Fruit and vegetable packhouses still stack filled crates on pallets by hand at the end of the packing line.
We want to sell them a layer palletizer with its own pallet conveyor, 40 machines a year.

1. Crates: 300 × 400, 300 × 500 and 400 × 600 mm, up to 310 mm high and 20 kg. The machine must be able to turn them.
2. Pallets: 800, 1,000 or 1,200 × 1,200 mm, with bottom boards along the 1,200 mm side. A layer weighs up to 150 kg. A full pallet weighs up to 1,000 kg and stands up to 2,200 mm high, pallet included.
3. Output: at least 600 crates an hour, even with four crates to a layer.
4. The packing line delivers single crates on a belt 910 mm above the floor. Crates must not meet a step up.
5. The conveyor holds three pallets: one empty, one being filled, one full. A 100 kg operator must be able to step into it to clear a jam.
6. Clear height under the ceiling is 4.3 m. The machine weighs no more than 2,500 kg and travels by lorry in modules.
7. Supply: 400 V three-phase, 4 kW; compressed air at 6 bar.
8. Duty: two shifts a day in season, in a damp, dusty hall at 5 to 40 °C. Chains and belts are re-tensioned with hand tools.
9. The safety stop meets category 3 of EN ISO 13849-1. The site provides the fence.
10. Cost to build: €45,000 or less.
11. Our shop is a general machine builder's: turning and milling, welding, sawing, sheet cutting and folding up to 4 m, and assembly. Outside suppliers cast, forge, extrude, mould, cut gears, rout wood, coat, and make electronics.

# The design

**A window that passes over the stack**

An 800 × 1,200 layer of 400 × 600 crates holds only four, so 600 crates an hour leaves 24 s a layer. With the pallet chains at 320 mm, a full stack tops out at 2,520 mm.

I could form layers above the stack and drop them. That means raising every crate by some 1.6 m and building a platform for the operator. A robot would need a gripper for 150 kg layers, and I expect it to eat most of the €45,000. So I form rows at 900 mm and let a carriage carry each layer up.

The price of a low feed is that the carriage goes back down past the stack on most trips. It therefore has to be an open window round the pallet. The side clamps stand 1,224 mm apart when open. Gate and front clamp leave 795 to 1,215 mm of depth. The gate rises 320 mm on a 2.5° lean, which draws it back 14 mm from the stack. The front clamp's posts stand 1,220 mm apart, so a 1,200 mm stack has 10 mm to spare on each side. That stays open: stacks of real crates have to be measured, and posts and side clamps set wider apart if the stacks lean further.

One column beside the window would be twisted by a layer hanging more than 600 mm to one side. Two columns, 1,830 mm over their outsides, load evenly and let the crates in between them. Each is a folded 4 mm channel, 570 mm deep, with room inside for a counterweight, a lift chain and a guide rail. Ground linear guides would suit the motion, but the cost aim rules them out: cam followers of 52 mm run on 120 × 60 × 5 tube, with shimmed plastic pads at the sides.

**Lifting 500 kg with 1.1 kW**

I estimate the carriage with plate and clamps at 355 kg. With a layer it asks (355 + 150) × 9.81 = 4,950 N. A 1.1 kW worm gearmotor at 40:1 gives 216 N m, or 3,730 N on 19-tooth sprockets of 57.9 mm pitch radius, so it would be overloaded alone. Two counterweights, 212 kg together with their shoes, bring the demand to 2,880 N. At 60 Hz the motor still gives about 3,100 N, and the lift runs at 0.25 m/s loaded. The pull is only 8% over the demand, on an estimated mass and without guide friction, so the carriage has to be weighed and the counterweights made heavier if need be. Two 12B chains share the load.

The plate travels in tracks on both arms, so it isn't a cantilever. It is 3 mm stainless sheet on four 30 × 30 × 2 ribs. With a quarter of the layer on each, a rib sees 368 × 1.27 / 8 = 58 N m, or 30 N/mm². Drawing it from under a layer at friction 0.3 asks 440 N. Its 0.75 kW drive gives 2,200 N at 50 Hz and 1,100 N at double speed. The gate holds the layer back, and its ends slide on steel guides that keep the thrust off the piston rods.

Clamps only have to press or open fully, so air cylinders do. The left side has one 40 mm cylinder at 6 bar, the right side two at 3 bar: 750 N from each side.

**Rows at 900 mm**

All belts carry at 905 mm, 5 mm below the line's belt and 5 mm above the rollers, so no crate meets a step up. A short infeed with two narrow belts takes the crates over from the line. Two fixed belts pass through a bay, and a 190 mm rubber-faced disc rises between them to turn a crate. A 20 kg crate, 400 × 600, has 0.87 kg m² of inertia. Reaching 105°/s in 0.3 s takes about 5 N m, and the rubber passes about 7 N m at friction 0.6. The start must be ramped, so this motor has an inverter.

Two narrow belts then rise between the rollers and set the crate on them. Twenty-nine driven rollers run the row against a stop, which slides to suit rows of 1,000 or 1,200 mm. A bar between two 08B chain loops sweeps the layer onto the plate. Sliding 150 kg at friction 0.3 takes 440 N; the 0.37 kW drive gives 730 N. Two bars share each loop, half a loop apart.

**Three pallets on three strands**

The bottom boards lie along 1,200 mm. On rollers, pallets with those boards crosswise would dip into the gaps, so I use chains that cross the boards. Two strands would leave the boards spanning over a metre; three, 570 mm apart, halve that. A 1,440 mm section and a 3,535 mm section have their own drives, so an empty pallet can wait.

A full pallet at an allowed drag of 0.13 asks 1,280 N, and 0.55 kW at 40:1 pulls 1,775 N. Each drive moves one full pallet at a time. A hard-worked piece is the 50 × 50 × 4 cross tie under a full pallet, with a third of the load on each strand. On two outer feet alone it would see 5,000 × 0.67 − 3,333 × 0.57 = 1,450 N m. At its screw holes the modulus is about 7.2 cm³, which would make 200 N/mm² against a yield of 235, with the ends taken as free. A margin under 1.2 is too thin below a tall stack, so each tie has a third foot, under the middle strand: 3,333 × 0.57 × 0.10 / 0.67 = 284 N m, or 39 N/mm². This foot is turned down until it bears, and isn't anchored, as no drill gets in under the beam. I want a load test there.

**Making forty, and wiring them**

Forty a year pays for no casting or moulding tools. Frames are sawn tube, plate and folded S235, welded, then painted or zinc-plated. The longest fold, a column's, is 3,834 mm of the shop's 4 m. Shafts are C45 bar with keyways. Chain guides are HDPE and walking decks are plywood. Gearmotors, bearings, chains, cylinders and rollers are bought. All gearmotors but the lift's share gearbox size 50, which saves spares and money.

Cabinet, table, conveyor, mast and infeed each have their own earth stud. Most sensors on table, conveyor, mast and carriage meet at one distributor each, so fewer cables cross between modules. A 34 mm hose follows the carriage. It is clipped to the column near mid-travel and loops at about 235 mm radius.

The mast is assembled lying down. The columns get their rails first and then go on the base plate; the counterweights follow, then the finished carriage, rolled in from the top, then the head shaft with its gearmotor, and the head. It travels on its back with its head on five pallets. On site it is anchored, because the layer hangs ahead of its base. For service a 20 mm pin through column and rail props the carriage. Idlers sit in slots, so a spanner tensions chains and belts; on the short infeed chain it is the drive that slides, with its bearings and torque stud in slots.

**Check against the brief**

- Crates: met. The largest has a 721 mm diagonal and turns in a bay of 860 × 885 mm. Its top, at 1,215 mm, passes under the waiting pusher bar at 1,264 mm.
- Pallets and layers: sizes met for straight stacks, with 10 mm beside a 1,200 mm stack, and 9 mm beside a layer as it passes the gate's guides, as the tight places. The plate is 1,100 mm deep, so a 1,200 mm layer overhangs it by 100 mm. The 150 kg layer is met at plate and pusher on the drive figures above, but isn't shown at the lift. The 1,000 kg pallet is met on paper, with the tie to be tested.
- Stack height: met. The raised carriage leaves 2,790 mm for a 2,520 mm stack.
- Output: to be tested. The top layer takes 5.4 s up, 3.2 s down, 4.6 s for the plate, 2.7 s to sweep and some 4 s for clamps and gate: 20 s, or 720 an hour before pallet changes. Ramps, and the crates' way in at 6 s each, have still to be timed.
- Feed height: met, 905 mm.
- Three pallets: missed until the waiting one has its place. The length is there, 3,600 of 5,130 mm, but at its lowest the carriage's cross members come down to 450 mm, below an empty pallet's top at 482 mm, so the waiting pallet must stand clear of them. For that the mast's place along the conveyor has still to be worked out on the site plan; the model doesn't have it. Stepping in: not shown. 100 kg midway between beams makes 981 × 0.42 / 4 = 103 N m, or 14 N/mm² on 300 mm of the 12 mm plywood; its grade and damp strength must be settled. It runs on to the far end, cut out round the two pallet flaps; ending it at 3.5 m would leave the last 1.6 m open.
- Ceiling: met, 3,864 mm. Mass: met, about 2,000 kg by estimate, in modules. Lying on its pallets, the mast is about 2.7 m high at the carriage, so the lorry needs some 2.8 m of clear height.
- Supply: voltage and air met. The motors add up to 4.04 kW of shaft power and draw more than that, so the 4 kW holds only if the controller never runs them all together. It lets just one of lift, plate and conveyors run at a time, which leaves at most 4.04 − 0.75 − 1.10 = 2.19 kW at the shafts. To be tested.
- Duty and climate: to be tested. Shafts are bare and guide rails only blackened, so they need oil in a damp hall. The life of lift chains, rollers and worm gears over two shifts must be calculated before release. Hand-tool tensioning: met. On fixed centres the infeed chain would have to be replaced as soon as it had stretched, so its drive can be let down by 6 mm, which takes up 12 mm of 533, or 2.2%.
- Category 3: dual-channel relay, two contactors in series, safe torque off and two air dump valves in series; to be validated. A single dump valve could stick and leave the clamps live, so a second follows it, and the relay monitors both by their position switches. Check valves on the carriage could still trap air in the clamps, so only the gate, which would fall, has one. One brake and a worm gear hold the lift; whether it needs a second brake is for the risk assessment to settle.
- Cost: not costed; the parts list must be priced against the €45,000. The low feed, cam followers, common gearbox and folded frames serve it.

These stay open too. Each layer drops at least 33 mm as the plate leaves, and 66 mm onto a bare 162 mm pallet; the buyer has to say whether the fruit bears that, or the ribs must become shallower and the lift go lower. The plate track's five screw holes, spread over 2,000 mm, have only 0.6 mm of room and need a jig. Large laser-cut sheets need their edges broken. The cabinet gasket is squeezed by only 1.5 of its 5 mm, so its seal needs a test.

design.py (build123d, millimetres) builds the pieces and their assembly, and ends with product, the parts list, where each made piece names the folder of its shop programs. Its other words: bodies: what moves as one, the first standing still; joins: how the copies of a body hold; joints: a tree, each at 0 in the pose drawn; couples: gears, screws, belts and cables; cables: drawn only; order: each copy with the way it comes from, and how far; show: about six seconds of the product at work; stands: false if it is held, hung or bolted down; mounted: what a wall, door or bench holds; carries: the load of its use; yearly: how many are made in a year; spec: the ratings, loads, sizes and flows of such a product; drives: what moves each axis; tools: tool points with their payload. Part 1 of 7:

FILE: design.py
"""Twin-column layer palletizer with pallet chain conveyor, in its modules as they stand for shipping."""
import math
from collections import defaultdict, namedtuple
from contextlib import contextmanager
from functools import cache

from build123d import *


X, Y, Z = Vector(1, 0, 0), Vector(0, 1, 0), Vector(0, 0, 1)
SIDES = (-1, 1)


def about(size, middle=0):
    return middle - size / 2, middle + size / 2


def pair(u, v, du, dv=0):
    """Two places about (u, v), du and dv apart."""
    return [(u + s * du / 2, v + s * dv / 2) for s in SIDES]


def four(u, v, du, dv):
    return [(u + a * du / 2, v + b * dv / 2) for a in SIDES for b in SIDES]


# ---------------------------------------------------------------- standard parts
CLEAR = {3: 3.4, 4: 4.5, 5: 5.5, 6: 6.6, 8: 9, 10: 11, 12: 13.5}  # clearance holes, ISO 273
PITCH = {3: 0.5, 4: 0.7, 5: 0.8, 6: 1, 8: 1.25, 10: 1.5, 12: 1.75, 16: 2, 20: 2.5}
HEXAGON = {5: (8, 3.5, 4.7), 6: (10, 4, 5.2), 8: (13, 5.3, 6.8), 10: (16, 6.4, 8.4), 12: (18, 7.5, 10.8), 16: (24, 10, 14.8)}  # across flats, head, nut
SINK = 2.24  # head of an ISO 10642 screw, in diameters
BEND = 1.5  # inside radius of every fold, in thicknesses
PLAY, LOOSE_PLAY = 0.3, 1  # of guides that are set by shims, and of those that are not
RIVET_NUTS = {5: (7, 12, 6), 6: (9, 14, 6), 8: (11, 17, 7), 10: (13, 21, 8)}  # flush blind rivet nuts: hole, length, and the plain part in the wall and the fold behind it
SEAT = {screw: hole for screw, (hole, *_) in RIVET_NUTS.items()}

Chain = namedtuple("Chain", "pitch height width inner tooth")  # ISO 606; inner: the width between the inner plates; tooth: that of the sprockets' teeth
B06, B08, B12 = Chain(9.525, 8.2, 10, 5.72, 5.3), Chain(12.7, 11.8, 14, 7.75, 7.2), Chain(19.05, 16, 20, 11.68, 11.1)
Lug = namedtuple("Lug", "plate leaf screw span out")  # two attachment links, ISO 606 M1: the chain's stand-off, their tabs' thickness, and the screws' size, spacing and distance from the chain
LUG08, LUG12 = Lug(6, 1.6, 4, 2 * B08.pitch, 13), Lug(8, 2, 6, 2 * B12.pitch, 21)
PUSH_LUG = LUG08._replace(plate=3, span=B08.pitch)  # one link with two holes, ISO 606 M2, which goes round sprockets; its screws' heads pass beside the ledges
Shaft = namedtuple("Shaft", "d key_w key_h key_depth key_l drive_l")  # keys to DIN 6885 A: the length in a hub, and in a gearbox
D25, D35, KEYWAY = Shaft(25, 8, 7, 4, 22, 63), Shaft(35, 10, 8, 5, 36, 80), 3.3
Flange = namedtuple("Flange", "shaft span bolt foot boss high")  # two-bolt flange bearing
FL205, FL207 = Flange(D25, 76, 8, 11, 64, 30), Flange(D35, 130, 12, 16, 90, 44)
Worm = namedtuple("Worm", "centres motor stations bearing gap circle stud")  # worm gearmotor: centre distance, motor's diameter and lengths, gap to the wall, flange holes, torque stud
SIZE50, SIZE75 = Worm(50, 138, (80, 115, 235, 380), FL205, 48, 85, (-85, 42)), Worm(75, 176, (115, 160, 315, 500), FL207, 60, 115, (-127, 63))
SIZE50_LIGHT, SIZE50_CONVEYOR = SIZE50._replace(motor=122, stations=(78, 105, 205, 290)), SIZE50._replace(stud=(-72, 60))
BRAKE_GLAND = 24  # from the motor's own gland, where an inverter feeds it
HOLLOW_OUT, HOLLOW_GRUB = 15, -10  # the hollow shaft's collar and its set screw
FINE_ROD, FINE_STUD = 1.25, 1.5  # pitches of piston rods and of cam followers' studs
Air = namedtuple("Air", "bore rod thread stroke out reach across", defaults=[False])  # ISO 15552 cylinder: how far it is out as drawn, its rod's length when in, and whether its flange is turned
SIDE_AIR, FRONT_AIR, GATE_AIR = Air(40, 16, 12, 125, 0, 83), Air(32, 12, 10, 420, 0, 85), Air(32, 12, 10, 320, 320, 38, True)
Mount = namedtuple("Mount", "length holes screw spigot nose caps threaded nut")  # ISO 15552 with flange MF1: the flange, the spigot beyond it, the length without stroke, the rod's thread and its lock nut
MF1, AIR_FLANGE = {32: Mount(80, (64, 32), 6, 30, 10, 104, 22, (17, 5)), 40: Mount(90, (72, 36), 8, 35, 12, 115, 24, (19, 6))}, 10
LIFTER, LIFTER_BODY, LIFTER_HOLES, LIFTER_RODS = Air(50, 20, 10, 25, 0, 28), (148, 64, 69), four(0, 0, 130, 40), (25, 110)  # guided cylinders
LIFTER_H = LIFTER_BODY[2] + LIFTER.reach
Buffer = namedtuple("Buffer", "d high screw stud")  # rubber buffers
ARM_BUFFER, LIFT_BUFFER, TRACK_BUFFER = Buffer(70, 30, 10, 16), Buffer(50, 40, 10, 16), Buffer(20, 15, 6, 10)
Roller = namedtuple("Roller", "d length axle screw")  # bought rollers with tapped axles
TRANSFER, DRUM, TAIL, PULLEY = Roller(22, 150, 10, 6), Roller(80, 270, 17, 10), Roller(90, 190, 17, 10), Roller(40, 36, 12, 8)
CROWN, DRUM_STUB, DRUM_FLATS, DRUM_NUT = 0.5, 16, 13.5, (24, 8)  # a belt drum's crown; the ends of a drum motor's axle, and their nuts
SHAFT_CHAMFER = 0.5
ARM_T, GRUB = 5, 6  # torque arms; set screws of hubs and bearings
GUIDE_D, BUSH_HOLES, BUSH_FLANGE, GUIDE_BUSH_L, COLLAR = 16, 40, 6, 50, (28, 12)  # guide rods, their flanged bushes and their set collars, DIN 705
SWITCH_HIGH, SWITCH_NOSE, SWITCH_BORE, SWITCH_HOLES = 42, 22, 12.5, [(30, -9), (30, 9)]  # M12 sensors on their brackets
CAM_D, CAM_W, CAM_AT = 50, 16, 34  # switch cams
ENCODER_HUB, ENCODER_GRUB = 52, 46  # hollow-shaft encoders
IO_HOLES = 130  # sensor distributor
GLAND, GLAND_PITCH, GLAND_L, GLAND_HOLE = 16, 1.5, 12, 16.5  # cable glands, EN 62444


def pitch_radius(chain, teeth):
    return chain.pitch / 2 / math.sin(math.pi / teeth)


def tip_radius(chain, teeth):
    return pitch_radius(chain, teeth) + 0.22 * chain.pitch


# ---------------------------------------------------------------- pallet conveyor: x along it, from the end bar
STRAND, CHAIN_TOP, TWIN = 570, 320, 40
STRANDS = (-STRAND, 0, STRAND)
BEAM_W, BEAM_T, BEAM_LOW, BEAM_TOP = 150, 3, 195, 292
BEAM_SIDE = STRAND + BEAM_W / 2
Section = namedtuple("Section", "name start length ties shoes green screws")  # places along a beam are measured from its start
SHORT = Section("Short", 110, 1440, (148, 1280), (1280,), (240, 1200), 3)
LONG = Section("Long", 1595, 3535, (153, 1745, 3335), (1745, 3335), (470, 2440), 5)
IDLER_IN, IDLER_R, IDLER_HUB, AXLE_D, BUSH_D, BUSH_L, BUSH_RIM = 35, 28, 32, 16, 20, 20, 2
IDLER_Z = CHAIN_TOP - B12.height / 2 - IDLER_R
AXLE_L, AXLE_PLAY = BEAM_W - 2 * BEAM_T, 0.06
IDLER_L = AXLE_L - 2 * BUSH_RIM - 1
DRIVE_X, DRIVE_Z, DRIVE_TEETH, SNUB = 345, 208, 17, 100
SNUB_Z, SNUB_TRAVEL = 223, (208, 246)  # new chains of 158 and 378 links wrap the sprocket by 121 degrees; the snubs can rise by more than two links' worth
NUT_PLATE_T = 8  # welded inside the beam, behind the torque stud
BEAM_NOTCH, GUIDE_IN, GUIDE_W, WEAR_BAR_W, HOLDER_W, HOLDER_H, HOLDER_T = 72, 80, 66, 60, 75, 15, 2
GUIDE_H, GUIDE_RIB, ROLLER_RIB, CHAIN_ROLLER = 9, (16, 23), (10, 12), 12  # the chains' rollers run on the two low ribs
TIE, TIE_WALL, LEG_LOW, LEG_H, CAP_T = 50, 4, 60, 195, 15
TIE_Z = BEAM_LOW - TIE / 2
SHOE_H = SNUB_Z + IDLER_R - B12.height / 2 - BEAM_LOW  # return shoes
FOOT_T, FOOT_L, FOOT_W, SPINDLE = 6, 190, 50, 150
DECK_T, DECK_IN, DECK_SCREW, DECK_NOTCH = 12, 42, 57, 85
DECKS = {"Entry": (80, 610, (260, 540)), "Middle": (612, 1571, (700, 1050, 1400)), "Long": (1575, 3500, (1800, 2350, 2900, 3420)), "Far": (3502, 5130, (3526, 3800, 4400, 5000))}  # from, to, screws
CHEEK_T, CHEEK_LOW, CHEEK_HIGH, CHEEK_SCREW = 4, 255, 318, (190, 268)
TRANSFER_Z, TRANSFER_X = CHAIN_TOP - TRANSFER.d / 2, (42, 76)
JOINT_X = (SHORT.start + SHORT.length + LONG.start) / 2
END_BAR, END_X = (25, 40, 1300), 12
SIDE_GUIDE_X, SIDE_GUIDE_L, SIDE_GUIDE_HOLES, RAIL_HOLE_Z = 4530, 860, (-330, 0, 330), 270
FLAP_X, EYE_Z, EYE_OUT, EYE_HOLES = 3640, 228, 80, 30
EYES, MIRRORS = (135, 1630, 3440), (1630, 5070)
SPARE_HOLES, SMALL_HOLES, END_HOLES = (505, 595, 645, 845, 1040), [(352, 275), (595, 214)], [(28, 233), (60, 233), (215, 275)]  # the last from a beam's far end
CONVEYOR_IO_X, CONVEYOR_IO_Z = 2500, 240
TRAY_X, TRAY_Y, TRAY_W, TRAY_H, TRAY_TAB = (230, 4230), -590, 100, 55, -618
BUTTON_BOX, CONVEYOR_EARTH = (1705, 195), (1250, 230)

# ---------------------------------------------------------------- row table: from the middle of the front left leg
TABLE = Pos(-97, 1719, 0)
TUBE, TUBE_WALL, STAND_W, STAND_D, STAND_TOP, STAND_LEG = 60, 4, 1810, 2110, 705, 110
STAND_LOW = STAND_TOP - TUBE
RUNNERS, RUNNER, RUNNER_CAP_T = (262, 595), (40, 80), 3
WALL_T, WALL_IN, WALL_FRONT, WALL_REAR, WALL_TOP, WALL_FLANGE = 4, 825, -30, 1235, 1495, 52
MID_X, MID_Y = WALL_IN - TUBE / 2, (WALL_FRONT + WALL_REAR) / 2
WALL_BOLTS, WALL_BOLT_Z, RAIL_BOLTS, RAIL_BOLT_IN = (130, 615, 1090), 672, (745, 795, 845), 30
RAIL_T, RAIL_TOP, COMB_BOLT_Z = 4, 865, 846
COMB_BOLTS, COMB_END_BOLTS, COMB_CLIP = [157 * k for k in range(-4, 5)], pair(0, 842, 1450), (20, 32, 2)
RAIL_HOLES, SLIPPERS, SLIPPER = four(0, 783, 1276, 50), [(-148, 808), (378, 808)], (36, 30)  # the slippers catch the sag of the rollers' chain
ROLLER_D, ROLLER_Z, ROLLER_TEETH, ROLLER_AXLE = 40, 880, 8, 10
ROLLER_PITCH, ROLLER_GAPS = 5 * B06.pitch, (-10, -5)  # the transfer's belts rise through the two gaps
ROLLER_X = [ROLLER_PITCH * k for k in range(-15, 16) if k not in ROLLER_GAPS]
ROLLER_L = WALL_REAR - WALL_FRONT - 2 * WALL_T - 4 * RAIL_T  # between the combs
ROLLER_CHAIN = 18  # from the front comb
FEED_Z, FEED_TEETH, FEED_SNUB, FEED_SNUB_Z, FEED_SNUB_TEETH, FEED_PLATE_T = 770, 19, 80, 812, 12, 6  # roller drive
FEED_STAYS, FEED_STAY_L = [(-100, -45), (-35, 72), (45, 72)], 150  # they carry the drive shaft's second bearing
KEEPER_T, KEEPER_W = 2, 31  # keeps that chain down on the rollers' sprockets
KEEPER_Z = ROLLER_Z + ROLLER_D / 2 - KEEPER_T - 1
LANE_X, LANE_BELTS, LANE_BELT, LANE_T, BELT_T = MID_X + ROLLER_PITCH * sum(ROLLER_GAPS) / 2, about(234), 30, 4, 2  # the crates' way in, on two narrow belts
BELT_TOP = ROLLER_Z + ROLLER_D / 2 + 5  # of the infeed, the turntable's belts and the raised transfer alike
TRANSFER_Y, PULLEY_Y, TRANSFER_DRUM, TRANSFER_WEB, BRIDGE_T = (770, 1090), (590, 1185), (615, 787), 710, 8  # pop-up transfer
TRANSFER_LOW, PULLEY_Z = STAND_LOW + BRIDGE_T + LIFTER_H, BELT_TOP - LIFTER.stroke - BELT_T - PULLEY.d / 2
PUSH_TEETH, PUSH_FRONT, PUSH_REAR, PUSH_LOW, PUSH_HIGH = 21, 50, 1155, 1018, 1340
PUSH_STROKE = PUSH_REAR - PUSH_FRONT
PUSH_R = pitch_radius(B08, PUSH_TEETH)
PUSH_IDLERS = [(PUSH_FRONT, PUSH_LOW), (PUSH_REAR, PUSH_LOW), (PUSH_REAR, PUSH_HIGH)]
BAR_D, BAR_ROD, BAR_CHEEK, BAR_BLADE = 40, 22, 8, 48
BAR_TUBE_Y, BAR_ROD_Y = 45, -65  # the rod runs ahead of the attachment link, the tube behind it
BAR_HALF = WALL_IN + WALL_T - WALL_FLANGE - 2 - BAR_CHEEK  # the bars swing out between the walls' flanges
PUSH_CHAIN = BAR_HALF + BAR_CHEEK + PUSH_LUG.plate + B08.width / 2
LEDGE, LEDGE_L, LEDGE_HOLE, TRACK_BOLTS = (40, 20, 3), 985, 13, [MID_Y + 390 * k for k in (-1, 0, 1)]
LEDGE_BOLTS = (TRACK_BOLTS, [*TRACK_BOLTS, *about(674, MID_Y)])  # of the lower ledge and the upper one
LEDGE_Z = (PUSH_LOW - PUSH_R - B08.height / 2 - 2 - PLAY, PUSH_HIGH + PUSH_R - B08.height / 2 - PLAY)  # under the two level runs
LINER_T, LINER_BOLTS, TAKE_UP, TAKE_UP_T, TAKE_UP_HOLES = 6, (1000, 1040), 100, 6, 72
CROSS_TIES, CROSS_TIE_Z, CROSS_TIE, CROSS_TIE_HOLES, WALL_HOLE = (312, 924), 1300, 40, 58, (1006, 1467)
# Rows are centred on the stand, as the mast is. The stop is set for a row of 1000; for one of 1200 it is drawn back by 100, and the last crate has room in the lane.
STOP_RODS, STOP_Z, STOP_X, STOP_BAR, STOP_ROD_L, STOP_BLOCK, STOP_HOLES = (290, 790), 912, 1415, 20, 500, 25, 50
COVER, COVER_T, COVER_Z, COVER_SCREWS, COVER_SCREW_IN = (108, 200, 228), 1.5, 1376, 186, 22
ENCODER_LEAD = (PUSH_FRONT + 80, PUSH_HIGH + 120)  # where it passes the wall
HOME_SWITCH = 62  # from the turntable's cam to its sensors' brackets
LAMP, LAMP_OUT = (1160, 1135), 55
TABLE_IO, TABLE_EARTH, TABLE_VALVES, ENTRY_EYE, ROW_EYE = (1000, 790), (1180, 735), (1450, 790), (14, 1410), (900, 928)
ROOF_ANGLE, ROOF_SCREW_IN, ROOF_SCREWS, MESH, WIRE = (45, 30, 3), 29, (-500, 0, 500), 50, 3
HATCH, HATCH_AT = (850, 400, 55), (480, 1000)
BAY_W, BAY_FROM, BAY_TO, BAY_DECK, BAY_T, BAY_IN, BAY_BOLTS = 860, 1245, 2130, 895, 3, 25, (-340, 0, 340)
BAY_X, BAY_Y = BAY_W / 2, (BAY_FROM + BAY_TO) / 2
DRUM_Y, DRUM_Z, BED_L, BED_SCREWS, CENTRE_EYE = about(795), BELT_TOP - BELT_T - DRUM.d / 2, 715, (-320, 0, 320), 320  # the turntable's belts, from the bay's middle
DISC_D, DISC_T, DISC_TOP, FACING_T, SEAT_T, HUB_H = 190, 8, BELT_TOP - 5, 2, 10, 40  # the disc rises between them and turns the crate
SEAT_LOW = DISC_TOP - FACING_T - DISC_T - LIFTER_H - SEAT_T
BOX_RAIL, CONSOLE_RAILS, CONSOLE_RAIL_L, CABINET_RAILS, CABINET_RAIL_L = 40, about(540), 140, about(768), 540  # by these, console and cabinet are bolted to the fence in service
BAY_TOP = BAY_DECK + BOX_RAIL
CONSOLE, CONSOLE_AT, CONSOLE_SCREWS = (780, 490, 150), (BAY_X, 1295), (-180, 180)
BUTTON_Z, STOP_BUTTON_X, BUTTON_X, DISPLAY, KEY_SWITCH = 144, -247, [-167 + 79 * k for k in range(6)], (-12, -20), (-28, -132)
CONSOLE_GLANDS = [(-100, 75), (-140, 75)]  # the second is the stop button's
CABINET, CABINET_AT, CABINET_T = (830, 450, 390), (BAY_X, 1690), 2
PANEL_T, PANEL_HOLES, DIN_Y, DIN_L, DIN_HOLES = 3, four(0, 0, 680, 350), (-110, 85), 700, (-338, 338)  # inside the cabinet
DIN_X, ENTRY, ENTRY_Z = -45, (260, 130), 215
ENTRY_HOLES = four(0, ENTRY_Z, ENTRY[0] + 30, ENTRY[1])
BOARD, BOARD_T, BOARD_AT, BOARD_HOLES, POST_H = (100, 70), 1.6, (350, -80), four(0, 0, 92, 62), 10
BOARD_INPUTS, BOARD_SUPPLY, BOARD_VALVES = (0, 28), (28, -28), (-10, -28)  # its screw terminals
LID_SCREWS, LID_SCREW_DOWN, LID_GAP, GASKET, ISOLATOR = (-300, 300), 14, 3.5, (12, 5), (-300, 300)
FAN, FAN_DEPTH, FAN_BORE, FAN_HOLES, FAN_AT, OUTLET_AT, VENT, FILTER_T = 150, 40, 116, 130, (-220, 105), (220, 270), 6, 10  # with the isolator in the rear wall
CABINET_EARTH, LID_EARTH = (-190, 120), (370, -150)
CURTAINS, CURTAIN_ARM, CURTAIN_H, CURTAIN_OUT = [(800, 130), (858, 195)], 440, 360, 1400

# ---------------------------------------------------------------- infeed: from under its head drum, y toward the tail
INFEED = TABLE * Pos(-375, 3130, 0)
INFEED_L, INFEED_Z, INFEED_T, INFEED_BELT, INFEED_LEGS, INFEED_LEG, INFEED_RUNG = 950, BELT_TOP - BELT_T - TAIL.d / 2, 5, 80, (130, 850), 40, 400
INFEED_SIDE = TAIL.length / 2 + INFEED_T
INFEED_DRIVE_Z, SMALL_TEETH, INFEED_CHAIN, GUARD_SCREWS = 680, 14, INFEED_SIDE + 43, pair(0, 810, 100)
INFEED_TAKE_UP = 6  # the drive slides so far up and down, to tension its chain
GUARD_DEPTH, GUARD_Z = 75, (INFEED_DRIVE_Z + INFEED_Z) / 2 - 4
GUARD = (130, INFEED_Z - INFEED_DRIVE_Z + 88)  # its top lies 7 under the belts', and the chain has room below when the drive is let down
HANGER_T, HANGER_BOLTS = 8, pair(0, 803, 80)  # it carries the drive shaft's second bearing
INFEED_EARTH, INFEED_EYE, INFEED_EYE_OUT = (300, 840), (220, 850), 200

# ---------------------------------------------------------------- mast: x across, y up the columns from under the base plate, z from the toes toward the pallet
PALLET, PALLETS, PALLET_AT = (1200, 1000, 162), 5, (3610, 5550)  # EPAL 2
BASE_T, BASE_D, BASE_FLANGE, BASE_NOTCH, TOE_IN = 8, 965, 70, (440, 770), 735
COLUMN_X, COLUMN_REAR, COLUMN_FRONT, COLUMN_T, COLUMN_FLANGE, COLUMN_LIP, COLUMN_FROM, MAST_H = 915, 390, 960, 4, 140, 30, 20, 3860
COLUMN_IN = COLUMN_X - COLUMN_T
HEAD_FLANGE = 180
HEAD_EDGE = (MAST_H + COLUMN_T - HEAD_FLANGE, COLUMN_REAR - COLUMN_T)
LEAN = math.degrees(math.asin(PALLETS * PALLET[2] / math.hypot(*HEAD_EDGE)) - math.atan2(HEAD_EDGE[1], HEAD_EDGE[0]))
MAST = Pos(3520, 1745, 0) * Rot(LEAN, 0, 0)
BASE_BOLTS = [(44, z) for z in (518, 588, 749, 818)]
GUSSET_X, GUSSET_T, GUSSET_L, GUSSET_BOLTS = 902, 6, 530, [(860, 150), (860, 390)]
HEAD_BOLTS = [(845, MAST_H - 140), (845, MAST_H - 50)]
GUIDE_RAIL, GUIDE_RAIL_Z, GUIDE_RAIL_Y = (120, 60, 5), 816, (70, 3660)
GUIDE_RAIL_BOLTS = [95] + [245 + 254 * k for k in range(14) if k != 10]
COLUMN_PLATE, COLUMN_PLATES, COLUMN_PLATE_HOLES = (175, 205, 2), [(2385, 835), (2775, 835)], (145, 175)
LIFT_TEETH, LIFT_Z, LIFT_LOW, LIFT_HIGH, LIFT_CHAIN = 19, 603, 170, 3760, 885
LIFT_STROKE, LIFT_HOME, LIFT_LIMIT, LIFT_OVER = (-1460, 920), -1110, 10, 35  # home is at the table's height; the limit switches and the buffers lie so far beyond the stroke
LIFT_RANGE = [end + s * LIFT_OVER for s, end in zip(SIDES, LIFT_STROKE)]
LIFT_STUD, LIFT_NUT_PLATE, NUT_PLATE_BOLTS = (LIFT_HIGH - SIZE75.stud[1], LIFT_Z + SIZE75.stud[0]), (56, 100, 10), 70
LOCK_PIN, LOCK_HOLES = (20, 210), (320, 1390, 2400)  # the pin is stowed in the first hole; in the others it props the carriage for service
LIFT_R = pitch_radius(B12, LIFT_TEETH)
LIFT_LUG = LIFT_CHAIN - B12.width / 2 - LUG12.plate
DOUBLER_T, DOUBLER_BOLTS = 10, [(95, 749), (95, 587), (95, 518), (208, 452)]
WEIGHT, WEIGHT_AT, WEIGHT_SHOE, WEIGHT_HOLES = (85, 680, 230), (1755, 515), 25, 140
WEIGHT_GUIDE_Z, WEIGHT_GUIDE_L, WEIGHT_GUIDE_BOLTS = 636, 3300, [(y, 678) for y in (415, 1480, 2545, 3610)]
LIFT_SWITCH_X, MAST_IO, MAST_EARTH, AIR_UNIT = 798, (1900, 890), (2350, 915), (290, 715)
HOSE, HOSE_X, HOSE_Y, HOSE_Z, HOSE_OUT = 34, 885, (1850, 3000, 2230), 1450, 45  # along y: its fixed end, its bend and its end on the carriage, which stands so far out from the arm
CLIP_W, CLIP_T, CLIP_REACH, HOSE_BRACKET = 15, 1, 28, (50, 165, 6)  # a clip to DIN 3016 holds each end, with its screw so far from the hose's axis
CLIP_HIGH, COLUMN_CLIP = HOSE / 2 + CLIP_T, (HOSE_X - CLIP_REACH, HOSE_Y[0] + CLIP_W)

# ---------------------------------------------------------------- carriage, in the mast's coordinates
ARM_X, ARM_LOW, ARM_HIGH, ARM_REAR, ARM_FRONT, ARM_WALL, ARM_FLANGE = 685, 1900, 2140, -130, 2350, 4, 60
MEMBER, MEMBERS, MEMBER_L, FRONT_TIE, RIBS, STUBS = 40, (-110, 620, 945), 2 * (ARM_X - ARM_WALL), 50, (-400, 400), (-340, 0, 340)
MEMBER_LOW = ARM_LOW + (BEND + 1) * ARM_WALL  # clear of the arms' bends, so that the members butt on the webs
MEMBER_Y = MEMBER_LOW + MEMBER / 2
SLIDER_T, SLIDER_TOP, SLIDER_Z, BOSS_D, ROLLER_BOSS, PAD_BOSS, SHIMS = 12, 2670, (640, 1040), 50, 106, 76, 4
LIFT_ROLLER, LIFT_ROLLER_Y, PAD_Y, TRIP_Y = (52, 24, 20, 41), (1960, 2610), (2040, 2530), 2285  # KR 52: diameter, width, stud and its length
ROLLER_SHANK, ROLLER_SEAT = 20, 20.01  # the plain part of that stud, and its seat, 20 H7
ANCHOR_Y, ANCHOR_Z, YOKE = 2530, LIFT_Z + LIFT_R + LUG12.out, (140, 60, 3)  # the yoke joins the two chain anchors in line and takes their moment
BUFFER_AT, LIFT_STOP, LIFT_STOP_HOLES = (655, 1030), (60, 100, 50), 44
LIFT_STOPS = [y + end + s * (LIFT_BUFFER.high + (BOSS_D + LIFT_STOP[1]) / 2) for s, y, end in zip(SIDES, PAD_Y, LIFT_RANGE)]
PLATE_SHAFT, PLATE_IDLER, PLATE_STROKE, PLATE_OVER = (1990, -20), 2200, 1250, 20
PLATE_RANGE = [-PLATE_OVER, PLATE_STROKE + PLATE_OVER]
PLATE_TRACK, PLATE_TOP, PLATE_T, PLATE_Z, PLATE_RIB, PLATE_RIBS = (35, 43, 6), 2008, 3, (-100, 1000), 30, (40, 320, 600, 883)
SIDE_BAR, SIDE_BAR_Z, PLATE_ROLLER, PLATE_ROLLER_Z, PLATE_LUG_Z = (10, 115), (22, 1000), (30, 14, 12, 10), (50, 960), 130
PLATE_HALF = ARM_X - ARM_WALL - PLATE_TRACK[0] - LOOSE_PLAY - SIDE_BAR[0]
PLATE_CHAIN = PLATE_HALF + SIDE_BAR[0] + LUG08.plate + B08.width / 2
SMALL_R = pitch_radius(B08, SMALL_TEETH)
PLATE_TRACK_Y, PLATE_TRACK_Z, PLATE_TRACK_BOLTS = 2068, (-60, 2320), (150, 550, 1300, 1800, 2150)
TRACK_STOP, TRACK_STOP_HOLES, TRACK_BUFFER_UP = (60, 30, 28), (24, 46), 18  # its screws, from the end that bears the buffer; the buffer's axis, from the track's web
TRACK_STOPS = [z + end + s * (PLATE_ROLLER[0] / 2 + TRACK_BUFFER.high) for s, z, end in zip(SIDES, PLATE_ROLLER_Z, PLATE_RANGE)]
TRACK_STOP_BOLTS = [z + s * along for s, z in zip(SIDES, TRACK_STOPS) for along in TRACK_STOP_HOLES]
PLATE_SWITCHES = {-1: PLATE_ROLLER_Z[0], 1: PLATE_ROLLER_Z[1] + PLATE_STROKE}  # they see the rear roller when in, the front one when out
CLAMP_Y, CLAMP_X, CLAMP_BAR, CLAMP_LOW, CLAMP_Z, CLAMP_ROD = 2105, 612, (20, 110), 2015, (1050, 2080), 300
CLAMP_AIRS, CLAMP_GUIDES = {-1: (1560,), 1: (1175, 1690)}, {-1: (1120, 2010), 1: (1385, 2000)}
CYLINDER_PAD = (100, 56, 15)  # welded to the arm under each side cylinder
POST_X, POST, POST_Z, FRONT_GUIDE_Y, FRONT_AIR_Y = 655, (90, 150, 10), (1770, 2330), 2185, 2245
FRONT_BAR, FRONT_BAR_Z, FRONT_TUBE = (960, 150, 80), 1835, 30
EAR_LOW, EAR_HIGH, EAR_FORK = -30, FRONT_AIR_Y - FRONT_GUIDE_Y + 22, (25, 40)  # from the guide rod; the fork's depth, and the top of its upper prong
GATE, GATE_Z, GATE_X, GATE_LOW, GATE_SHELF, SHELF_T = (1244, 80, 20), 1030, 585, 2012, 412, 10  # the shelf from the gate's lower edge
GATE_LEAN = 2.5  # the gate draws back 14 from the stack as it rises
GATE_GUIDE, WEDGE, WEDGE_Y = (16, 50), (20, 60, 12), (20, 100)  # the wedges lead a layer in past the guides
VALVES, CARRIAGE_IO, EYE_ARMS, EYE_ARM_Y, EYE_ARM_L, EYE_ARM_T = (1965, 1540), (1965, 1830), (1100, 1255), 1925, 280, 6
STACK_EYE = MEMBERS[2] + SWITCH_HOLES[0][0]  # under the carriage's root, it looks for the stack's top
TOP_RAIL, TOP_RAIL_BOLTS, TOP_MIRRORS = (1400, 30, 40), (-550, 0, 550), (-400, 670)
TOP_RAIL_Y = MEMBER_LOW + FRONT_TIE / 2


# ================================================================ features
PLANES = {"X": (Plane.YZ, 1), "Y": (Plane.XZ, -1), "Z": (Plane.XY, 1)}  # sketches lie in (y, z), (x, z) and (x, y)
CUT = Mode.SUBTRACT


def prism(sketch, axis, start, end, mode=Mode.ADD):
    """Extrudes a sketch along an axis."""
    plane, sign = PLANES[axis]
    extrude(plane.offset(sign * min(start, end)) * sketch, amount=abs(end - start), dir=plane.z_dir * sign, mode=mode)


def block(x, y, z, mode=Mode.ADD):
    """A box between three pairs of coordinates."""
    with Locations((sum(x) / 2, sum(y) / 2, sum(z) / 2)):
        Box(abs(x[1] - x[0]), abs(y[1] - y[0]), abs(z[1] - z[0]), mode=mode)


def spot(axis, place, along):
    u, v = place
    return {"X": (along, u, v), "Y": (u, along, v), "Z": (u, v, along)}[axis]


def boss(axis, places, d, start, end, mode=Mode.ADD):
    with Locations(*[spot(axis, place, (start + end) / 2) for place in places]):
        Cylinder(d / 2, abs(end - start), rotation={"X": (0, 90, 0), "Y": (90, 0, 0), "Z": (0, 0, 0)}[axis], mode=mode)


def holes(axis, places, d, start, end):
    boss(axis, places, d, start, end, CUT)


def sunk_holes(axis, places, screw, face, far):
    """Countersunk clearance holes, from one face to the far one."""
    out = {"X": X, "Y": Y, "Z": Z}[axis] * math.copysign(1, face - far)
    with Locations(*[Plane(spot(axis, place, face), z_dir=out) for place in places]):
        CounterSinkHole(CLEAR[screw] / 2, SINK * screw / 2, abs(face - far), 90)


def tapped(axis, places, screw, face, depth):
    """Blind threads; depth runs from the face along the axis, either way."""
    holes(axis, places, screw, face, face + depth)


def outline(*corners):
    """A polygon; a third number rounds that corner."""
    with BuildSketch(mode=Mode.PRIVATE) as sketch:
        Polygon(*[corner[:2] for corner in corners], align=None)
        for radius in sorted({corner[2] for corner in corners if len(corner) > 2}):
            fillet([sketch.vertices().sort_by_distance((*corner[:2], 0))[0] for corner in corners if corner[2:] == (radius,)], radius)
    return sketch.sketch


def panel(u, v, radius=0):
    return outline(*[(a, b, radius) if radius else (a, b) for a, b in ((u[0], v[0]), (u[1], v[0]), (u[1], v[1]), (u[0], v[1]))])


def folded(t, *path):
    """The section of a folded sheet, t thick on the right of the path."""
    points = [Vector(*p) for p in path]
    rights = [(b - a).normalized().cross(Z) for a, b in zip(points, points[1:])]
    near, far = [path[0]], [tuple(points[0] + rights[0] * t)[:2]]
    for p, before, after in zip(points[1:], rights, rights[1:]):
        outer = before.cross(after).Z < 0
        q = p + (before + after) * (t / (1 + before.dot(after)))
        near.append((p.X, p.Y, (BEND + outer) * t))
        far.append((q.X, q.Y, (BEND + (not outer)) * t))
    return outline(*near, path[-1], tuple(points[-1] + rights[-1] * t)[:2], *far[::-1])


def channel(t, width, low, top, middle=0):
    """A folded U whose web lies at top, with both legs ending at low."""
    a, b = about(width, middle)[:: 1 if top > low else -1]
    return folded(t, (a, low), (a, top), (b, top), (b, low))


def tray(length, width, depth, t):
    """A sheet on z = 0 with four flanges folded up; the corners stay open."""
    corner = 2 * (BEND + 1) * t + 1
    prism(channel(t, width, depth, 0), "X", *about(length - corner))
    prism(channel(t, length, depth, 0), "Y", *about(width - corner))


def box_tube(axis, w, h, wall, start, end):
    """Cold-formed hollow section, EN 10219."""
    prism(panel(about(w), about(h), 2 * wall), axis, start, end)
    prism(panel(about(w - 2 * wall), about(h - 2 * wall), wall), axis, start, end, CUT)


def mitres(length, y_short):
    """Cuts both ends of a bar along x at 45 degrees; it is length long at y = 0, and shorter toward y_short."""
    for s in SIDES:
        prism(outline((s * (length / 2 - 100), y_short * 100), (s * (length / 2 + 100), -y_short * 100), (s * (length / 2 + 100), y_short * 100)), "Z", -100, 100, CUT)


def turned(*profile):
    """Revolves (radius, z) corners about z."""
    revolve(Plane.XZ * outline(*profile), Axis.Z)


def slots(length, width, places, turn=0):
    with BuildSketch(mode=Mode.PRIVATE) as sketch:
        with Locations(*places):
            SlotOverall(length, width, rotation=turn)
    return sketch.sketch


def grid(size, pitch, across, along, middle=(0, 0)):
    with BuildSketch(mode=Mode.PRIVATE) as sketch:
        with Locations(middle), GridLocations(pitch, pitch, across, along):
            Rectangle(size, size)
    return sketch.sketch


def hexagon(flats):
    with BuildSketch(mode=Mode.PRIVATE) as sketch:
        RegularPolygon(flats / 2, 6, major_radius=False)
    return sketch.sketch


def keyseats(shaft, places, length):
    """Seats toward +x in a shaft along z."""
    prism(slots(length, shaft.key_w, [(0, z) for z in places], 90), "X", shaft.d / 2 - shaft.key_depth, shaft.d, CUT)


def keyed_bore(shaft, start, end):
    holes("Z", [(0, 0)], shaft.d, start, end)
    block((0, shaft.d / 2 + KEYWAY), about(shaft.key_w), (start, end), CUT)


def keyed_shaft(shaft, start, end, keys):
    """Along z; the last of the keys is the gearbox's."""
    with BuildPart() as part:
        boss("Z", [(0, 0)], shaft.d, start, end)
        chamfer(part.edges().filter_by(GeomType.CIRCLE), SHAFT_CHAMFER)
        keyseats(shaft, keys[:-1], shaft.key_l)
        keyseats(shaft, keys[-1:], shaft.drive_l)
    return part.part


def bearing_holes(axis, place, flange, along_u, start, end, bore=True):
    """For a flange bearing: its two bolts, and the shaft's passage."""
    holes(axis, pair(*place, flange.span * along_u, flange.span * (not along_u)), CLEAR[flange.bolt], start, end)
    if bore:
        holes(axis, [place], flange.shaft.d + 10, start, end)


def depth_of(size):
    """A worm gearbox's width along its output."""
    return 0.92 * size.centres + 46


def tangents(wheels):
    """The straight runs round wheels (u, v, radius), taken anticlockwise; a wheel outside the loop has a negative radius."""
    runs = []
    for (u0, v0, r0), (u1, v1, r1) in zip(wheels, wheels[1:] + wheels[:1]):
        angle = math.atan2(v1 - v0, u1 - u0) - math.asin((r1 - r0) / math.hypot(u1 - u0, v1 - v0))
        out = Vector(math.sin(angle), -math.cos(angle))
        runs.append((Vector(u0, v0) + out * r0, Vector(u1, v1) + out * r1))
    return runs


def band(wheels, thickness):
    """The side view of a belt or chain on its wheels."""
    with BuildSketch(mode=Mode.PRIVATE) as sketch:
        for grow, mode in ((thickness / 2, Mode.ADD), (-thickness / 2, CUT)):
            runs = tangents([(u, v, r + grow) for u, v, r in wheels])
            with BuildLine():
                for (start, end), (following, _) in zip(runs, runs[1:] + runs[:1]):
                    Line(start, end)
                    TangentArc(end, following, tangent=end - start)
            make_face(mode=mode)
    return sketch.sketch


def links(chain, count):
    """A run of inner and outer links from above, along +x."""
    side = [((k + end) * chain.pitch, chain.width * (0.5 - 0.1 * (k % 2))) for k in range(count) for end in (0, 1)]
    windows = [Wire.make_rect(0.45 * chain.pitch, chain.inner, Plane(((k + 0.5) * chain.pitch, 0, 0))) for k in range(count)]
    return Face(Wire.make_polygon([(x, -y) for x, y in side] + side[::-1]), windows)


def tooth_room(chain, sprockets, width):
    """Cuts the way of its sprockets' teeth out of a chain."""
    for teeth, tight in dict.fromkeys(s[2:] for s in sprockets):
        slack, (du, dv) = 0.75 * bool(tight), tight or (0, 0)
        places = [(u - du * slack, v - dv * slack) for u, v, *rest in sprockets if tuple(rest) == (teeth, tight)]
        holes("Z", places, 2 * (tip_radius(chain, teeth) + slack + 0.02), *about(width))


def roller_chain(chain, wheels, sprockets, shown=None, rollers=None):
    """A closed chain in the xy plane. sprockets: (u, v, teeth, the side where the chain is tight on it, or None); rollers: their diameter, where they run on a rib."""
    with BuildPart() as part:
        prism(band(wheels, chain.height), "Z", *about(chain.width))
        tooth_room(chain, sprockets, chain.tooth + 3)
        if shown is not None:
            start, end = tangents(wheels)[shown]
            way, count = (end - start).normalized(), int((end - start).length / chain.pitch + 0.01) - 2
            run = Plane(start + way * chain.pitch, x_dir=way, z_dir=way.cross(Z))
            with Locations(run):
                Box(count * chain.pitch, chain.width + 2, chain.height + 2, align=(Align.MIN, Align.CENTER, Align.CENTER), mode=CUT)
            extrude(run.offset(-chain.height / 2) * links(chain, count), amount=chain.height, dir=run.z_dir, clean=False)
            tooth_room(chain, sprockets, chain.inner)  # the teeth pass between the inner plates of the run's end links
            if rollers:
                with Locations(run.offset(-chain.height / 2)):
                    Box(count * chain.pitch, chain.inner, chain.height - rollers, align=(Align.MIN, Align.CENTER, Align.CENTER), mode=CUT)
    return part.part


def toothed(chain, teeth):
    """A sprocket's outline, with a tooth toward +x."""
    with BuildSketch(mode=Mode.PRIVATE) as sketch:
        Circle(tip_radius(chain, teeth))
        with PolarLocations(pitch_radius(chain, teeth) + 0.06 * chain.pitch, teeth, start_angle=180 / teeth):
            Circle(0.38 * chain.pitch, mode=CUT)
    return sketch.sketch


# ================================================================ bought parts
O = [(0, 0)]


@cache
def make_bolt(d, length):
    with BuildPart() as part:
        prism(hexagon(HEXAGON[d][0]), "Z", 0, HEXAGON[d][1])
        boss("Z", O, d, -length, 0)
    return part.part


@cache
def make_nut(d):
    with BuildPart() as part:
        prism(hexagon(HEXAGON[d][0]), "Z", 0, HEXAGON[d][2])
        holes("Z", O, d, 0, HEXAGON[d][2])
    return part.part


@cache
def make_cap_screw(d, length):
    with BuildPart() as part:
        boss("Z", O, 1.5 * d + 1, 0, d)
        boss("Z", O, d, -length, 0)
        prism(hexagon(0.8 * d), "Z", d / 2, d, CUT)
    return part.part


@cache
def make_sunk_screw(d, length):
    with BuildPart() as part:
        turned((0, 0), (SINK * d / 2, 0), (d / 2, (1 - SINK) * d / 2), (d / 2, -length), (0, -length))
        prism(hexagon(0.6 * d), "Z", -0.4 * d, 0, CUT)
    return part.part


@cache
def make_stud(d, length):
    """Set screws and threaded rod."""
    with BuildPart() as part:
        boss("Z", O, d, -length, 0)
    return part.part


@cache
def make_key(shaft, length):
    """Drawn as it sits in a shaft along z."""
    with BuildPart() as part:
        seat = shaft.d / 2 - shaft.key_depth
        prism(slots(length, shaft.key_w, O, 90), "X", seat, seat + shaft.key_h)
    return part.part


@cache
def make_bearing_housing(flange):
    with BuildPart() as part:
        ear, waist = 1.3 * flange.bolt, flange.boss / 2
        prism(slots(flange.span + 2 * ear, 2 * ear, O), "Z", 0, flange.foot)
        prism(outline((flange.span / 2 + ear / 3, -0.9 * ear), (flange.span / 2 + ear / 3, 0.9 * ear), (0, waist + 3), (-flange.span / 2 - ear / 3, 0.9 * ear), (-flange.span / 2 - ear / 3, -0.9 * ear), (0, -waist - 3)), "Z", 0, flange.foot)
        turned((0, 0), (waist - 4, 0), (waist - 4, flange.high - 11, 4), (0, flange.high - 11))
        holes("Z", O, flange.shaft.d + 14.1, 0, flange.high)
        holes("Z", pair(0, 0, flange.span), CLEAR[flange.bolt], 0, flange.foot)
    return part.part


@cache
def make_bearing_ring(flange):
    with BuildPart() as part:
        boss("Z", O, flange.shaft.d + 14, 2, flange.high)
        holes("Z", O, flange.shaft.d, 0, flange.high)
        holes("Y", [(0, flange.high - 5)], GRUB, 0, flange.boss)
    return part.part


Hub = namedtuple("Hub", "chain teeth shaft d length rows")  # a sprocket: its hub runs toward +z, with the set screw toward +y
HUBS = {
    "Conveyor sprocket": Hub(B12, DRIVE_TEETH, D25, 56, 0, about(TWIN)),
    "Roller sprocket": Hub(B06, FEED_TEETH, D25, 44, 22, (0,)),
    "Pusher sprocket": Hub(B08, PUSH_TEETH, D25, 50, 24, (0,)),
    "Small sprocket": Hub(B08, SMALL_TEETH, D25, 40, 20, (0,)),
    "Lift sprocket": Hub(B12, LIFT_TEETH, D35, 70, 36, (0,)),
}
Idler = namedtuple("Idler", "chain teeth stand screw")  # an idler sprocket on its ball bearing: how far its teeth stand from the wall
IDLERS = {
    "Roller": Idler(B06, FEED_SNUB_TEETH, RAIL_T + ROLLER_CHAIN, 8),
    "Pusher": Idler(B08, PUSH_TEETH, WALL_IN - PUSH_CHAIN, 12),
    "Plate": Idler(B08, SMALL_TEETH, ARM_X - ARM_WALL - PLATE_CHAIN, 12),
    "Lift": Idler(B12, LIFT_TEETH, COLUMN_IN - DOUBLER_T - LIFT_CHAIN, 16),
}


def grub_place(hub):
    return hub.length - 6 if hub.length else 0


@cache
def make_sprocket(name):
    hub = HUBS[name]
    with BuildPart() as part:
        for row in hub.rows:
            prism(toothed(hub.chain, hub.teeth), "Z", *about(hub.chain.tooth, row))
        boss("Z", O, hub.d, hub.rows[0], hub.rows[-1] + hub.length)
        keyed_bore(hub.shaft, -50, 50)
        holes("Y", [(0, grub_place(hub))], GRUB, 0, hub.d)
    return part.part


@cache
def make_idler_sprocket(name):
    idler = IDLERS[name]
    with BuildPart() as part:
        prism(toothed(idler.chain, idler.teeth), "Z", *about(idler.chain.tooth, idler.stand))
        holes("Z", O, 2 * idler.screw + 0.1, 0, 50)
    return part.part


@cache
def make_idler_stud(name):
    idler = IDLERS[name]
    with BuildPart() as part:
        boss("Z", O, 2 * idler.screw, 0, idler.stand + idler.chain.tooth / 2)
        holes("Z", O, idler.screw, 0, 50)
    return part.part


@cache
def make_attachment_link(chain, lug):
    """Joins a chain along x to what it pulls, whose face is z = 0; +y is the outside of the loop."""
    with BuildPart() as part:
        length, leaf, screws = about(lug.span + 1.7 * chain.pitch), (lug.plate - lug.leaf, lug.plate), pair(0, lug.out, lug.span)
        prism(panel(length, (-chain.height / 2, chain.height / 2 + 2), 2), "Z", *leaf)
        for x, y in screws:
            prism(panel(about(0.9 * chain.pitch, x), (0, y + 1.2 * lug.screw), 2), "Z", *leaf)
        boss("Z", screws, 2.2 * lug.screw, 0, lug.plate)
        block(about(lug.span), (chain.height / 2, chain.height / 2 + 2), (leaf[0], lug.plate + chain.width))
        holes("Z", screws, CLEAR[lug.screw], 0, lug.plate)
    return part.part


@cache
def make_two_hole_link(chain, lug):
    """A single link that carries a pusher bar's end; it lies as the attachment links do."""
    with BuildPart() as part:
        leaf, screws = (lug.plate - lug.leaf, lug.plate), pair(0, lug.out, lug.span)
        prism(panel(about(lug.span + chain.height), (-chain.height / 2, lug.out + chain.height / 2), 2), "Z", *leaf)
        boss("Z", screws, 2.2 * lug.screw, 0, lug.plate)
        block(about(lug.span), (chain.height / 2, chain.height / 2 + 2), (leaf[0], lug.plate + chain.width))
        holes("Z", screws, CLEAR[lug.screw], 0, lug.plate)
    return part.part


def lug_pairs(lug, count):
    """Where so many pairs of attachment links lie along their chain."""
    return [lug.span * (2 * k + 1 - count) for k in range(count)]


def lug_screws(lug, count):
    return [x for middle in lug_pairs(lug, count) for x in about(lug.span, middle)]


# Worm gearmotors: z is the output, from the face toward the wall; the motor lies along +x, its axis at -y.
# The stations along x are the gearbox's flange, the two ends of the motor's frame, and the end of its cowl.
def motor_axis(size):
    """The worm's axis (y, z), and the sizes' ratio to size 50 for the gearbox and for the motor."""
    return (-size.centres, depth_of(size) / 2), size.centres / 50, size.motor / 138


def flange_holes(size):
    return four(0, 0, *[size.circle / math.sqrt(2)] * 2)


@cache
def make_gearbox(size):
    (axis, k, m), depth = motor_axis(size), depth_of(size)
    with BuildPart() as part:
        prism(panel(about(120 * k), (-84 * k, 60 * k), 5), "Z", 4, depth - 4)
        for z in ((4, 14), (depth - 14, depth - 4)):
            prism(panel(about(104 * k), (-74 * k, 52 * k), 6), "Z", *z, CUT)
        boss("Z", O, size.circle, 0, depth)
        boss("Z", [(size.circle / 2 * math.cos(a * math.pi / 4), size.circle / 2 * math.sin(a * math.pi / 4)) for a in range(8)], 16, 0, depth)
        for step in range(-2, 3):  # cooling grooves
            groove = about(6, depth / 2 + 12 * k * step)
            block(about(100 * k), (54 * k, 60 * k), groove, CUT)
            block((-60 * k, -54 * k), (-25 * k, 48 * k), groove, CUT)
        boss("X", [axis], 84 * m, 55 * k, size.stations[0])
        boss("X", [axis], 120 * m, size.stations[0] - 10, size.stations[0])
        holes("Z", O, 40 * k + 0.1, 0, depth)
        holes("Z", O, 62 * k, depth - 3, depth)  # lip seal
        holes("Z", O, 84 * k, *about(32 * k, depth / 2))
        holes("X", [axis], 30 * k, -35 * k, 35 * k)
        holes("X", [axis], 15 * k + 0.1, -52 * k, 100 * k)
        tapped("Z", flange_holes(size), 8, 0, 14)
        holes("Z", flange_holes(size), 6.8, depth - 12, depth)
    return part.part


@cache
def make_worm_wheel(size):
    (_, k, _), depth = motor_axis(size), depth_of(size)
    with BuildPart() as part:
        boss("Z", O, 40 * k, -HOLLOW_OUT, depth)
        boss("Z", O, 78 * k, *about(24 * k, depth / 2))
        keyed_bore(size.bearing.shaft, -HOLLOW_OUT, depth)
        holes("Y", [(0, HOLLOW_GRUB)], GRUB, 0, 40 * k)
    return part.part


@cache
def make_rotor(size):
    """Worm, motor shaft, squirrel cage and fan."""
    (axis, k, m), (_, front, rear, end) = motor_axis(size), size.stations
    with BuildPart() as part:
        boss("X", [axis], 15 * k, -50 * k, end - 20)
        boss("X", [axis], 21 * k, -25 * k, 25 * k)
        boss("X", [axis], 69 * m, front + 15, rear - 15)
        boss("X", [axis], 110 * m, end - 45, end - 41)
        for blade in ((110 * m, 3), (3, 110 * m)):
            block((end - 45, end - 22), about(blade[0], axis[0]), about(blade[1], axis[1]))
    return part.part


@cache
def make_motor(size):
    """Finned frame with its stator and end shields."""
    (axis, k, m), (flange, front, rear, _) = motor_axis(size), size.stations
    with BuildPart() as part:
        with BuildSketch(Plane.YZ.offset(front)):
            with Locations(axis):
                Circle(58 * m)
                with PolarLocations(62 * m, 28):
                    Rectangle(14 * m, 3.5)
        extrude(amount=rear - front)
        with Locations(spot("X", axis, (flange + front - 10) / 2)):
            Cone(57 * m, 64 * m, front - 10 - flange, rotation=(0, 90, 0))
        boss("X", [axis], 132 * m, front - 10, front)
        block((front + 5, front + 80), (axis[0], axis[0] + 78 * m), about(70, axis[1]))
        holes("X", [axis], 70 * m, front + 8, rear - 8)
        holes("X", [axis], 15 * k + 0.1, flange, rear)
    return part.part


@cache
def make_brake(size):
    (axis, k, m), (_, _, rear, end) = motor_axis(size), size.stations
    with BuildPart() as part:
        boss("X", [axis], 102 * m, rear, end - 55)
        holes("X", [axis], 15 * k + 0.1, rear, end - 55)
    return part.part


@cache
def make_cowl(size):
    (axis, _, m), (_, _, rear, end) = motor_axis(size), size.stations
    with BuildPart() as part:
        r = size.motor / 2
        wall = outline((rear - 8, r + 0.1), (end - 2, r + 0.1, 14), (end - 2, 0), (end, 0), (end, r + 2, 16), (rear - 8, r + 2))
        revolve(Pos(0, *axis) * wall, Axis((0, *axis), X))
        prism(grid(11 * m, 15 * m, 5, 5, axis), "X", end - 3, end, CUT)
    return part.part


def terminal_place(size):
    """The middle of a terminal box's underside."""
    (y, z), _, m = motor_axis(size)
    return size.stations[1] + 42, y + 78 * m, z


@cache
def make_terminal_box(size, brake=False):
    x, y, z = terminal_place(size)
    with BuildPart() as part:
        prism(panel(about(74, x), about(70, z), 8), "Y", y, y + 32)
        chamfer(part.edges().group_by(Axis.Y)[-1], 3)
        boss("Z", [(x, y + 15)], 20, z - 50, z - 35)  # cable gland
        if brake:
            boss("Z", [(x + BRAKE_GLAND, y + 15)], 14, z - 50, z - 30)
    return part.part


@cache
def make_roller_shell(roller):
    with BuildPart() as part:
        boss("Z", O, roller.d, *about(roller.length - 4))
        holes("Z", O, roller.axle + 0.1, *about(roller.length))
    return part.part


@cache
def make_belt_drum(roller, belt, belts=(0,), share=1):
    """Crowned under each of its belts, which keeps them on their tracks."""
    with BuildPart() as part:
        r, end, bore = roller.d / 2, roller.length / share / 2 - 2, roller.axle / 2 + 0.05
        crowns = [corner for z in belts for corner in ((r - CROWN, z - belt / 2), (r, z - belt / 4), (r, z + belt / 4), (r - CROWN, z + belt / 2))]
        turned((bore, -end), (r - CROWN, -end), *crowns, (r - CROWN, end), (bore, end))
    return part.part


@cache
def make_drum_axle():
    """A drum motor's: flats take its torque in the cheeks' slots, and the cable comes in through the end at +z."""
    with BuildPart() as part:
        inner, outer = DRUM.length / 2, DRUM.length / 2 + LANE_T
        end = outer + DRUM_NUT[1] + 4
        boss("Z", O, DRUM.axle, -inner, inner)
        boss("Z", O, DRUM_STUB, -end, end)
        for s in SIDES:
            for flat in SIDES:
                block(about(DRUM_STUB), (flat * DRUM_FLATS / 2, flat * DRUM_STUB), (s * inner, s * outer), CUT)
        holes("Z", O, 9, inner - 30, end)
    return part.part

@cache
def make_roller_axle(roller):
    with BuildPart() as part:
        boss("Z", O, roller.axle, *about(roller.length))
        for s in SIDES:
            tapped("Z", O, roller.screw, s * roller.length / 2, -s * 25)
    return part.part


@cache
def make_row_roller():
    """Along z from the front comb, with its sprocket."""
    with BuildPart() as part:
        boss("Z", O, ROLLER_D, ROLLER_CHAIN + 12, ROLLER_L - 9)
        boss("Z", O, 16, 9, ROLLER_CHAIN + 12)
        prism(toothed(B06, ROLLER_TEETH), "Z", *about(B06.tooth, ROLLER_CHAIN))
        holes("Z", O, 12.1, 0, ROLLER_L)
    return part.part


@cache
def make_row_axle():
    with BuildPart() as part:
        boss("Z", O, 12, 0, ROLLER_L)
        boss("Z", O, ROLLER_AXLE, -RAIL_T, ROLLER_L + RAIL_T)
    return part.part


@cache
def make_idler_bush():
    with BuildPart() as part:
        seat = (BUSH_D + 0.04) / 2  # r6, ISO 2795
        turned((AXLE_D / 2, BUSH_RIM), (BUSH_D / 2 + 3, BUSH_RIM), (BUSH_D / 2 + 3, 0), (seat, 0), (seat, -BUSH_L), (AXLE_D / 2, -BUSH_L))
    return part.part


@cache
def make_track_roller(size):
    d, width, stud, length = size
    with BuildPart() as part:
        turned((0, -length), (stud / 2, -length), (stud / 2, 0), (0.35 * d, 0), (0.35 * d, 1), (d / 2, 1, 1), (d / 2, 1 + width, 1), (0, 1 + width))
        prism(hexagon(stud / 2), "Z", width - 5, width + 1, CUT)
    return part.part


def air_ports(air):
    """Where the tubes meet a cylinder, whose rod points along +z from its flange."""
    return [(0, air.bore / 2 + 19, z) for z in (-AIR_FLANGE - 15, -MF1[air.bore].caps - air.stroke + 15)]


def air_switches(air):
    """The tops of the reed switches on its barrel, one at each end of the stroke."""
    return [(8, air.bore / 2 + 10, z) for z in (-AIR_FLANGE - 50, -MF1[air.bore].caps - air.stroke + 50)]


def air_screws(air):
    return four(0, 0, *MF1[air.bore].holes[:: -1 if air.across else 1])


@cache
def make_cylinder(air):
    with BuildPart() as part:
        mount = MF1[air.bore]
        side, rear = air.bore + 14, -mount.caps - air.stroke
        prism(panel(*[about(mount.length), about(side)][:: -1 if air.across else 1], 4), "Z", -AIR_FLANGE, 0)
        boss("Z", O, mount.spigot, 0, mount.nose)
        prism(panel(about(side - 4), about(side - 4), 10), "Z", rear, 0)
        for z in ((rear, rear + 30), (-AIR_FLANGE - 30, -AIR_FLANGE)):
            prism(panel(about(side), about(side), 5), "Z", *z)
        boss("Y", [(x, z) for x, _, z in air_ports(air)], 13, 0, air_ports(air)[0][1])  # push-in fittings
        for x, y, z in air_switches(air):
            block(about(5, x), (0, y), about(25, z))
        holes("Z", O, air.bore, rear + 34, rear + 56 + air.stroke)
        holes("Z", O, air.rod + 0.1, rear + 34, mount.nose)
        holes("Z", air_screws(air), CLEAR[mount.screw], -AIR_FLANGE, 0)
    return part.part


@cache
def make_piston(air):
    with BuildPart() as part:
        back, tip = -MF1[air.bore].caps - air.stroke + 35 + air.out, air.reach + air.out
        boss("Z", O, air.bore - 0.1, back, back + 20)
        boss("Z", O, air.rod, back, tip - MF1[air.bore].threaded)
        boss("Z", O, air.thread, back, tip)
    return part.part


LIFTER_PORTS, LIFTER_SWITCH = [(-25, LIFTER_BODY[1] / 2 + 12, z) for z in (14, 52)], (20, LIFTER_BODY[1] / 2 + 5, 33)


@cache
def make_lifter():
    """A guided cylinder's body; it stands on z = 0."""
    with BuildPart() as part:
        (wide, deep, high), (rod, span), (x, y, z) = LIFTER_BODY, LIFTER_RODS, LIFTER_SWITCH
        prism(panel(about(wide), about(deep), 3), "Z", 0, high)
        boss("Y", [(u, w) for u, _, w in LIFTER_PORTS], 13, 0, LIFTER_PORTS[0][1])
        block(about(5, x), (0, y), about(25, z))
        holes("Z", O, LIFTER.bore, 8, 28 + LIFTER.stroke)
        holes("Z", O, LIFTER.rod + 0.1, 8, high)
        holes("Z", pair(0, 0, span), rod + 0.1, 0, high)
        tapped("Z", LIFTER_HOLES, LIFTER.thread, 0, 20)
    return part.part


@cache
def make_lifter_plate():
    """With its piston and its two guide rods."""
    with BuildPart() as part:
        (wide, deep, _), (rod, span) = LIFTER_BODY, LIFTER_RODS
        prism(panel(about(wide), about(deep), 3), "Z", LIFTER_H - 16, LIFTER_H)
        boss("Z", O, LIFTER.bore - 0.1, 9, 27)
        boss("Z", O, LIFTER.rod, 9, LIFTER_H)
        boss("Z", pair(0, 0, span), rod, 2, LIFTER_H)
        tapped("Z", LIFTER_HOLES, LIFTER.thread, LIFTER_H, -16)
    return part.part


@cache
def make_set_collar():
    with BuildPart() as part:
        boss("Z", O, COLLAR[0], 0, COLLAR[1])
        holes("Z", O, GUIDE_D, 0, COLLAR[1])
        holes("Y", [(0, COLLAR[1] / 2)], GRUB, 0, COLLAR[0])
    return part.part


@cache
def make_locking_pin():
    """Its knob bears on z = 0."""
    with BuildPart() as part:
        r, length = (LOCK_PIN[0] - 0.1) / 2, LOCK_PIN[1]
        turned((0, -length), (r - 2, -length), (r, 4 - length), (r, 0), (15, 0), (15, 6), (10, 10), (10, 20), (16, 24), (16, 32, 3), (0, 32))
    return part.part
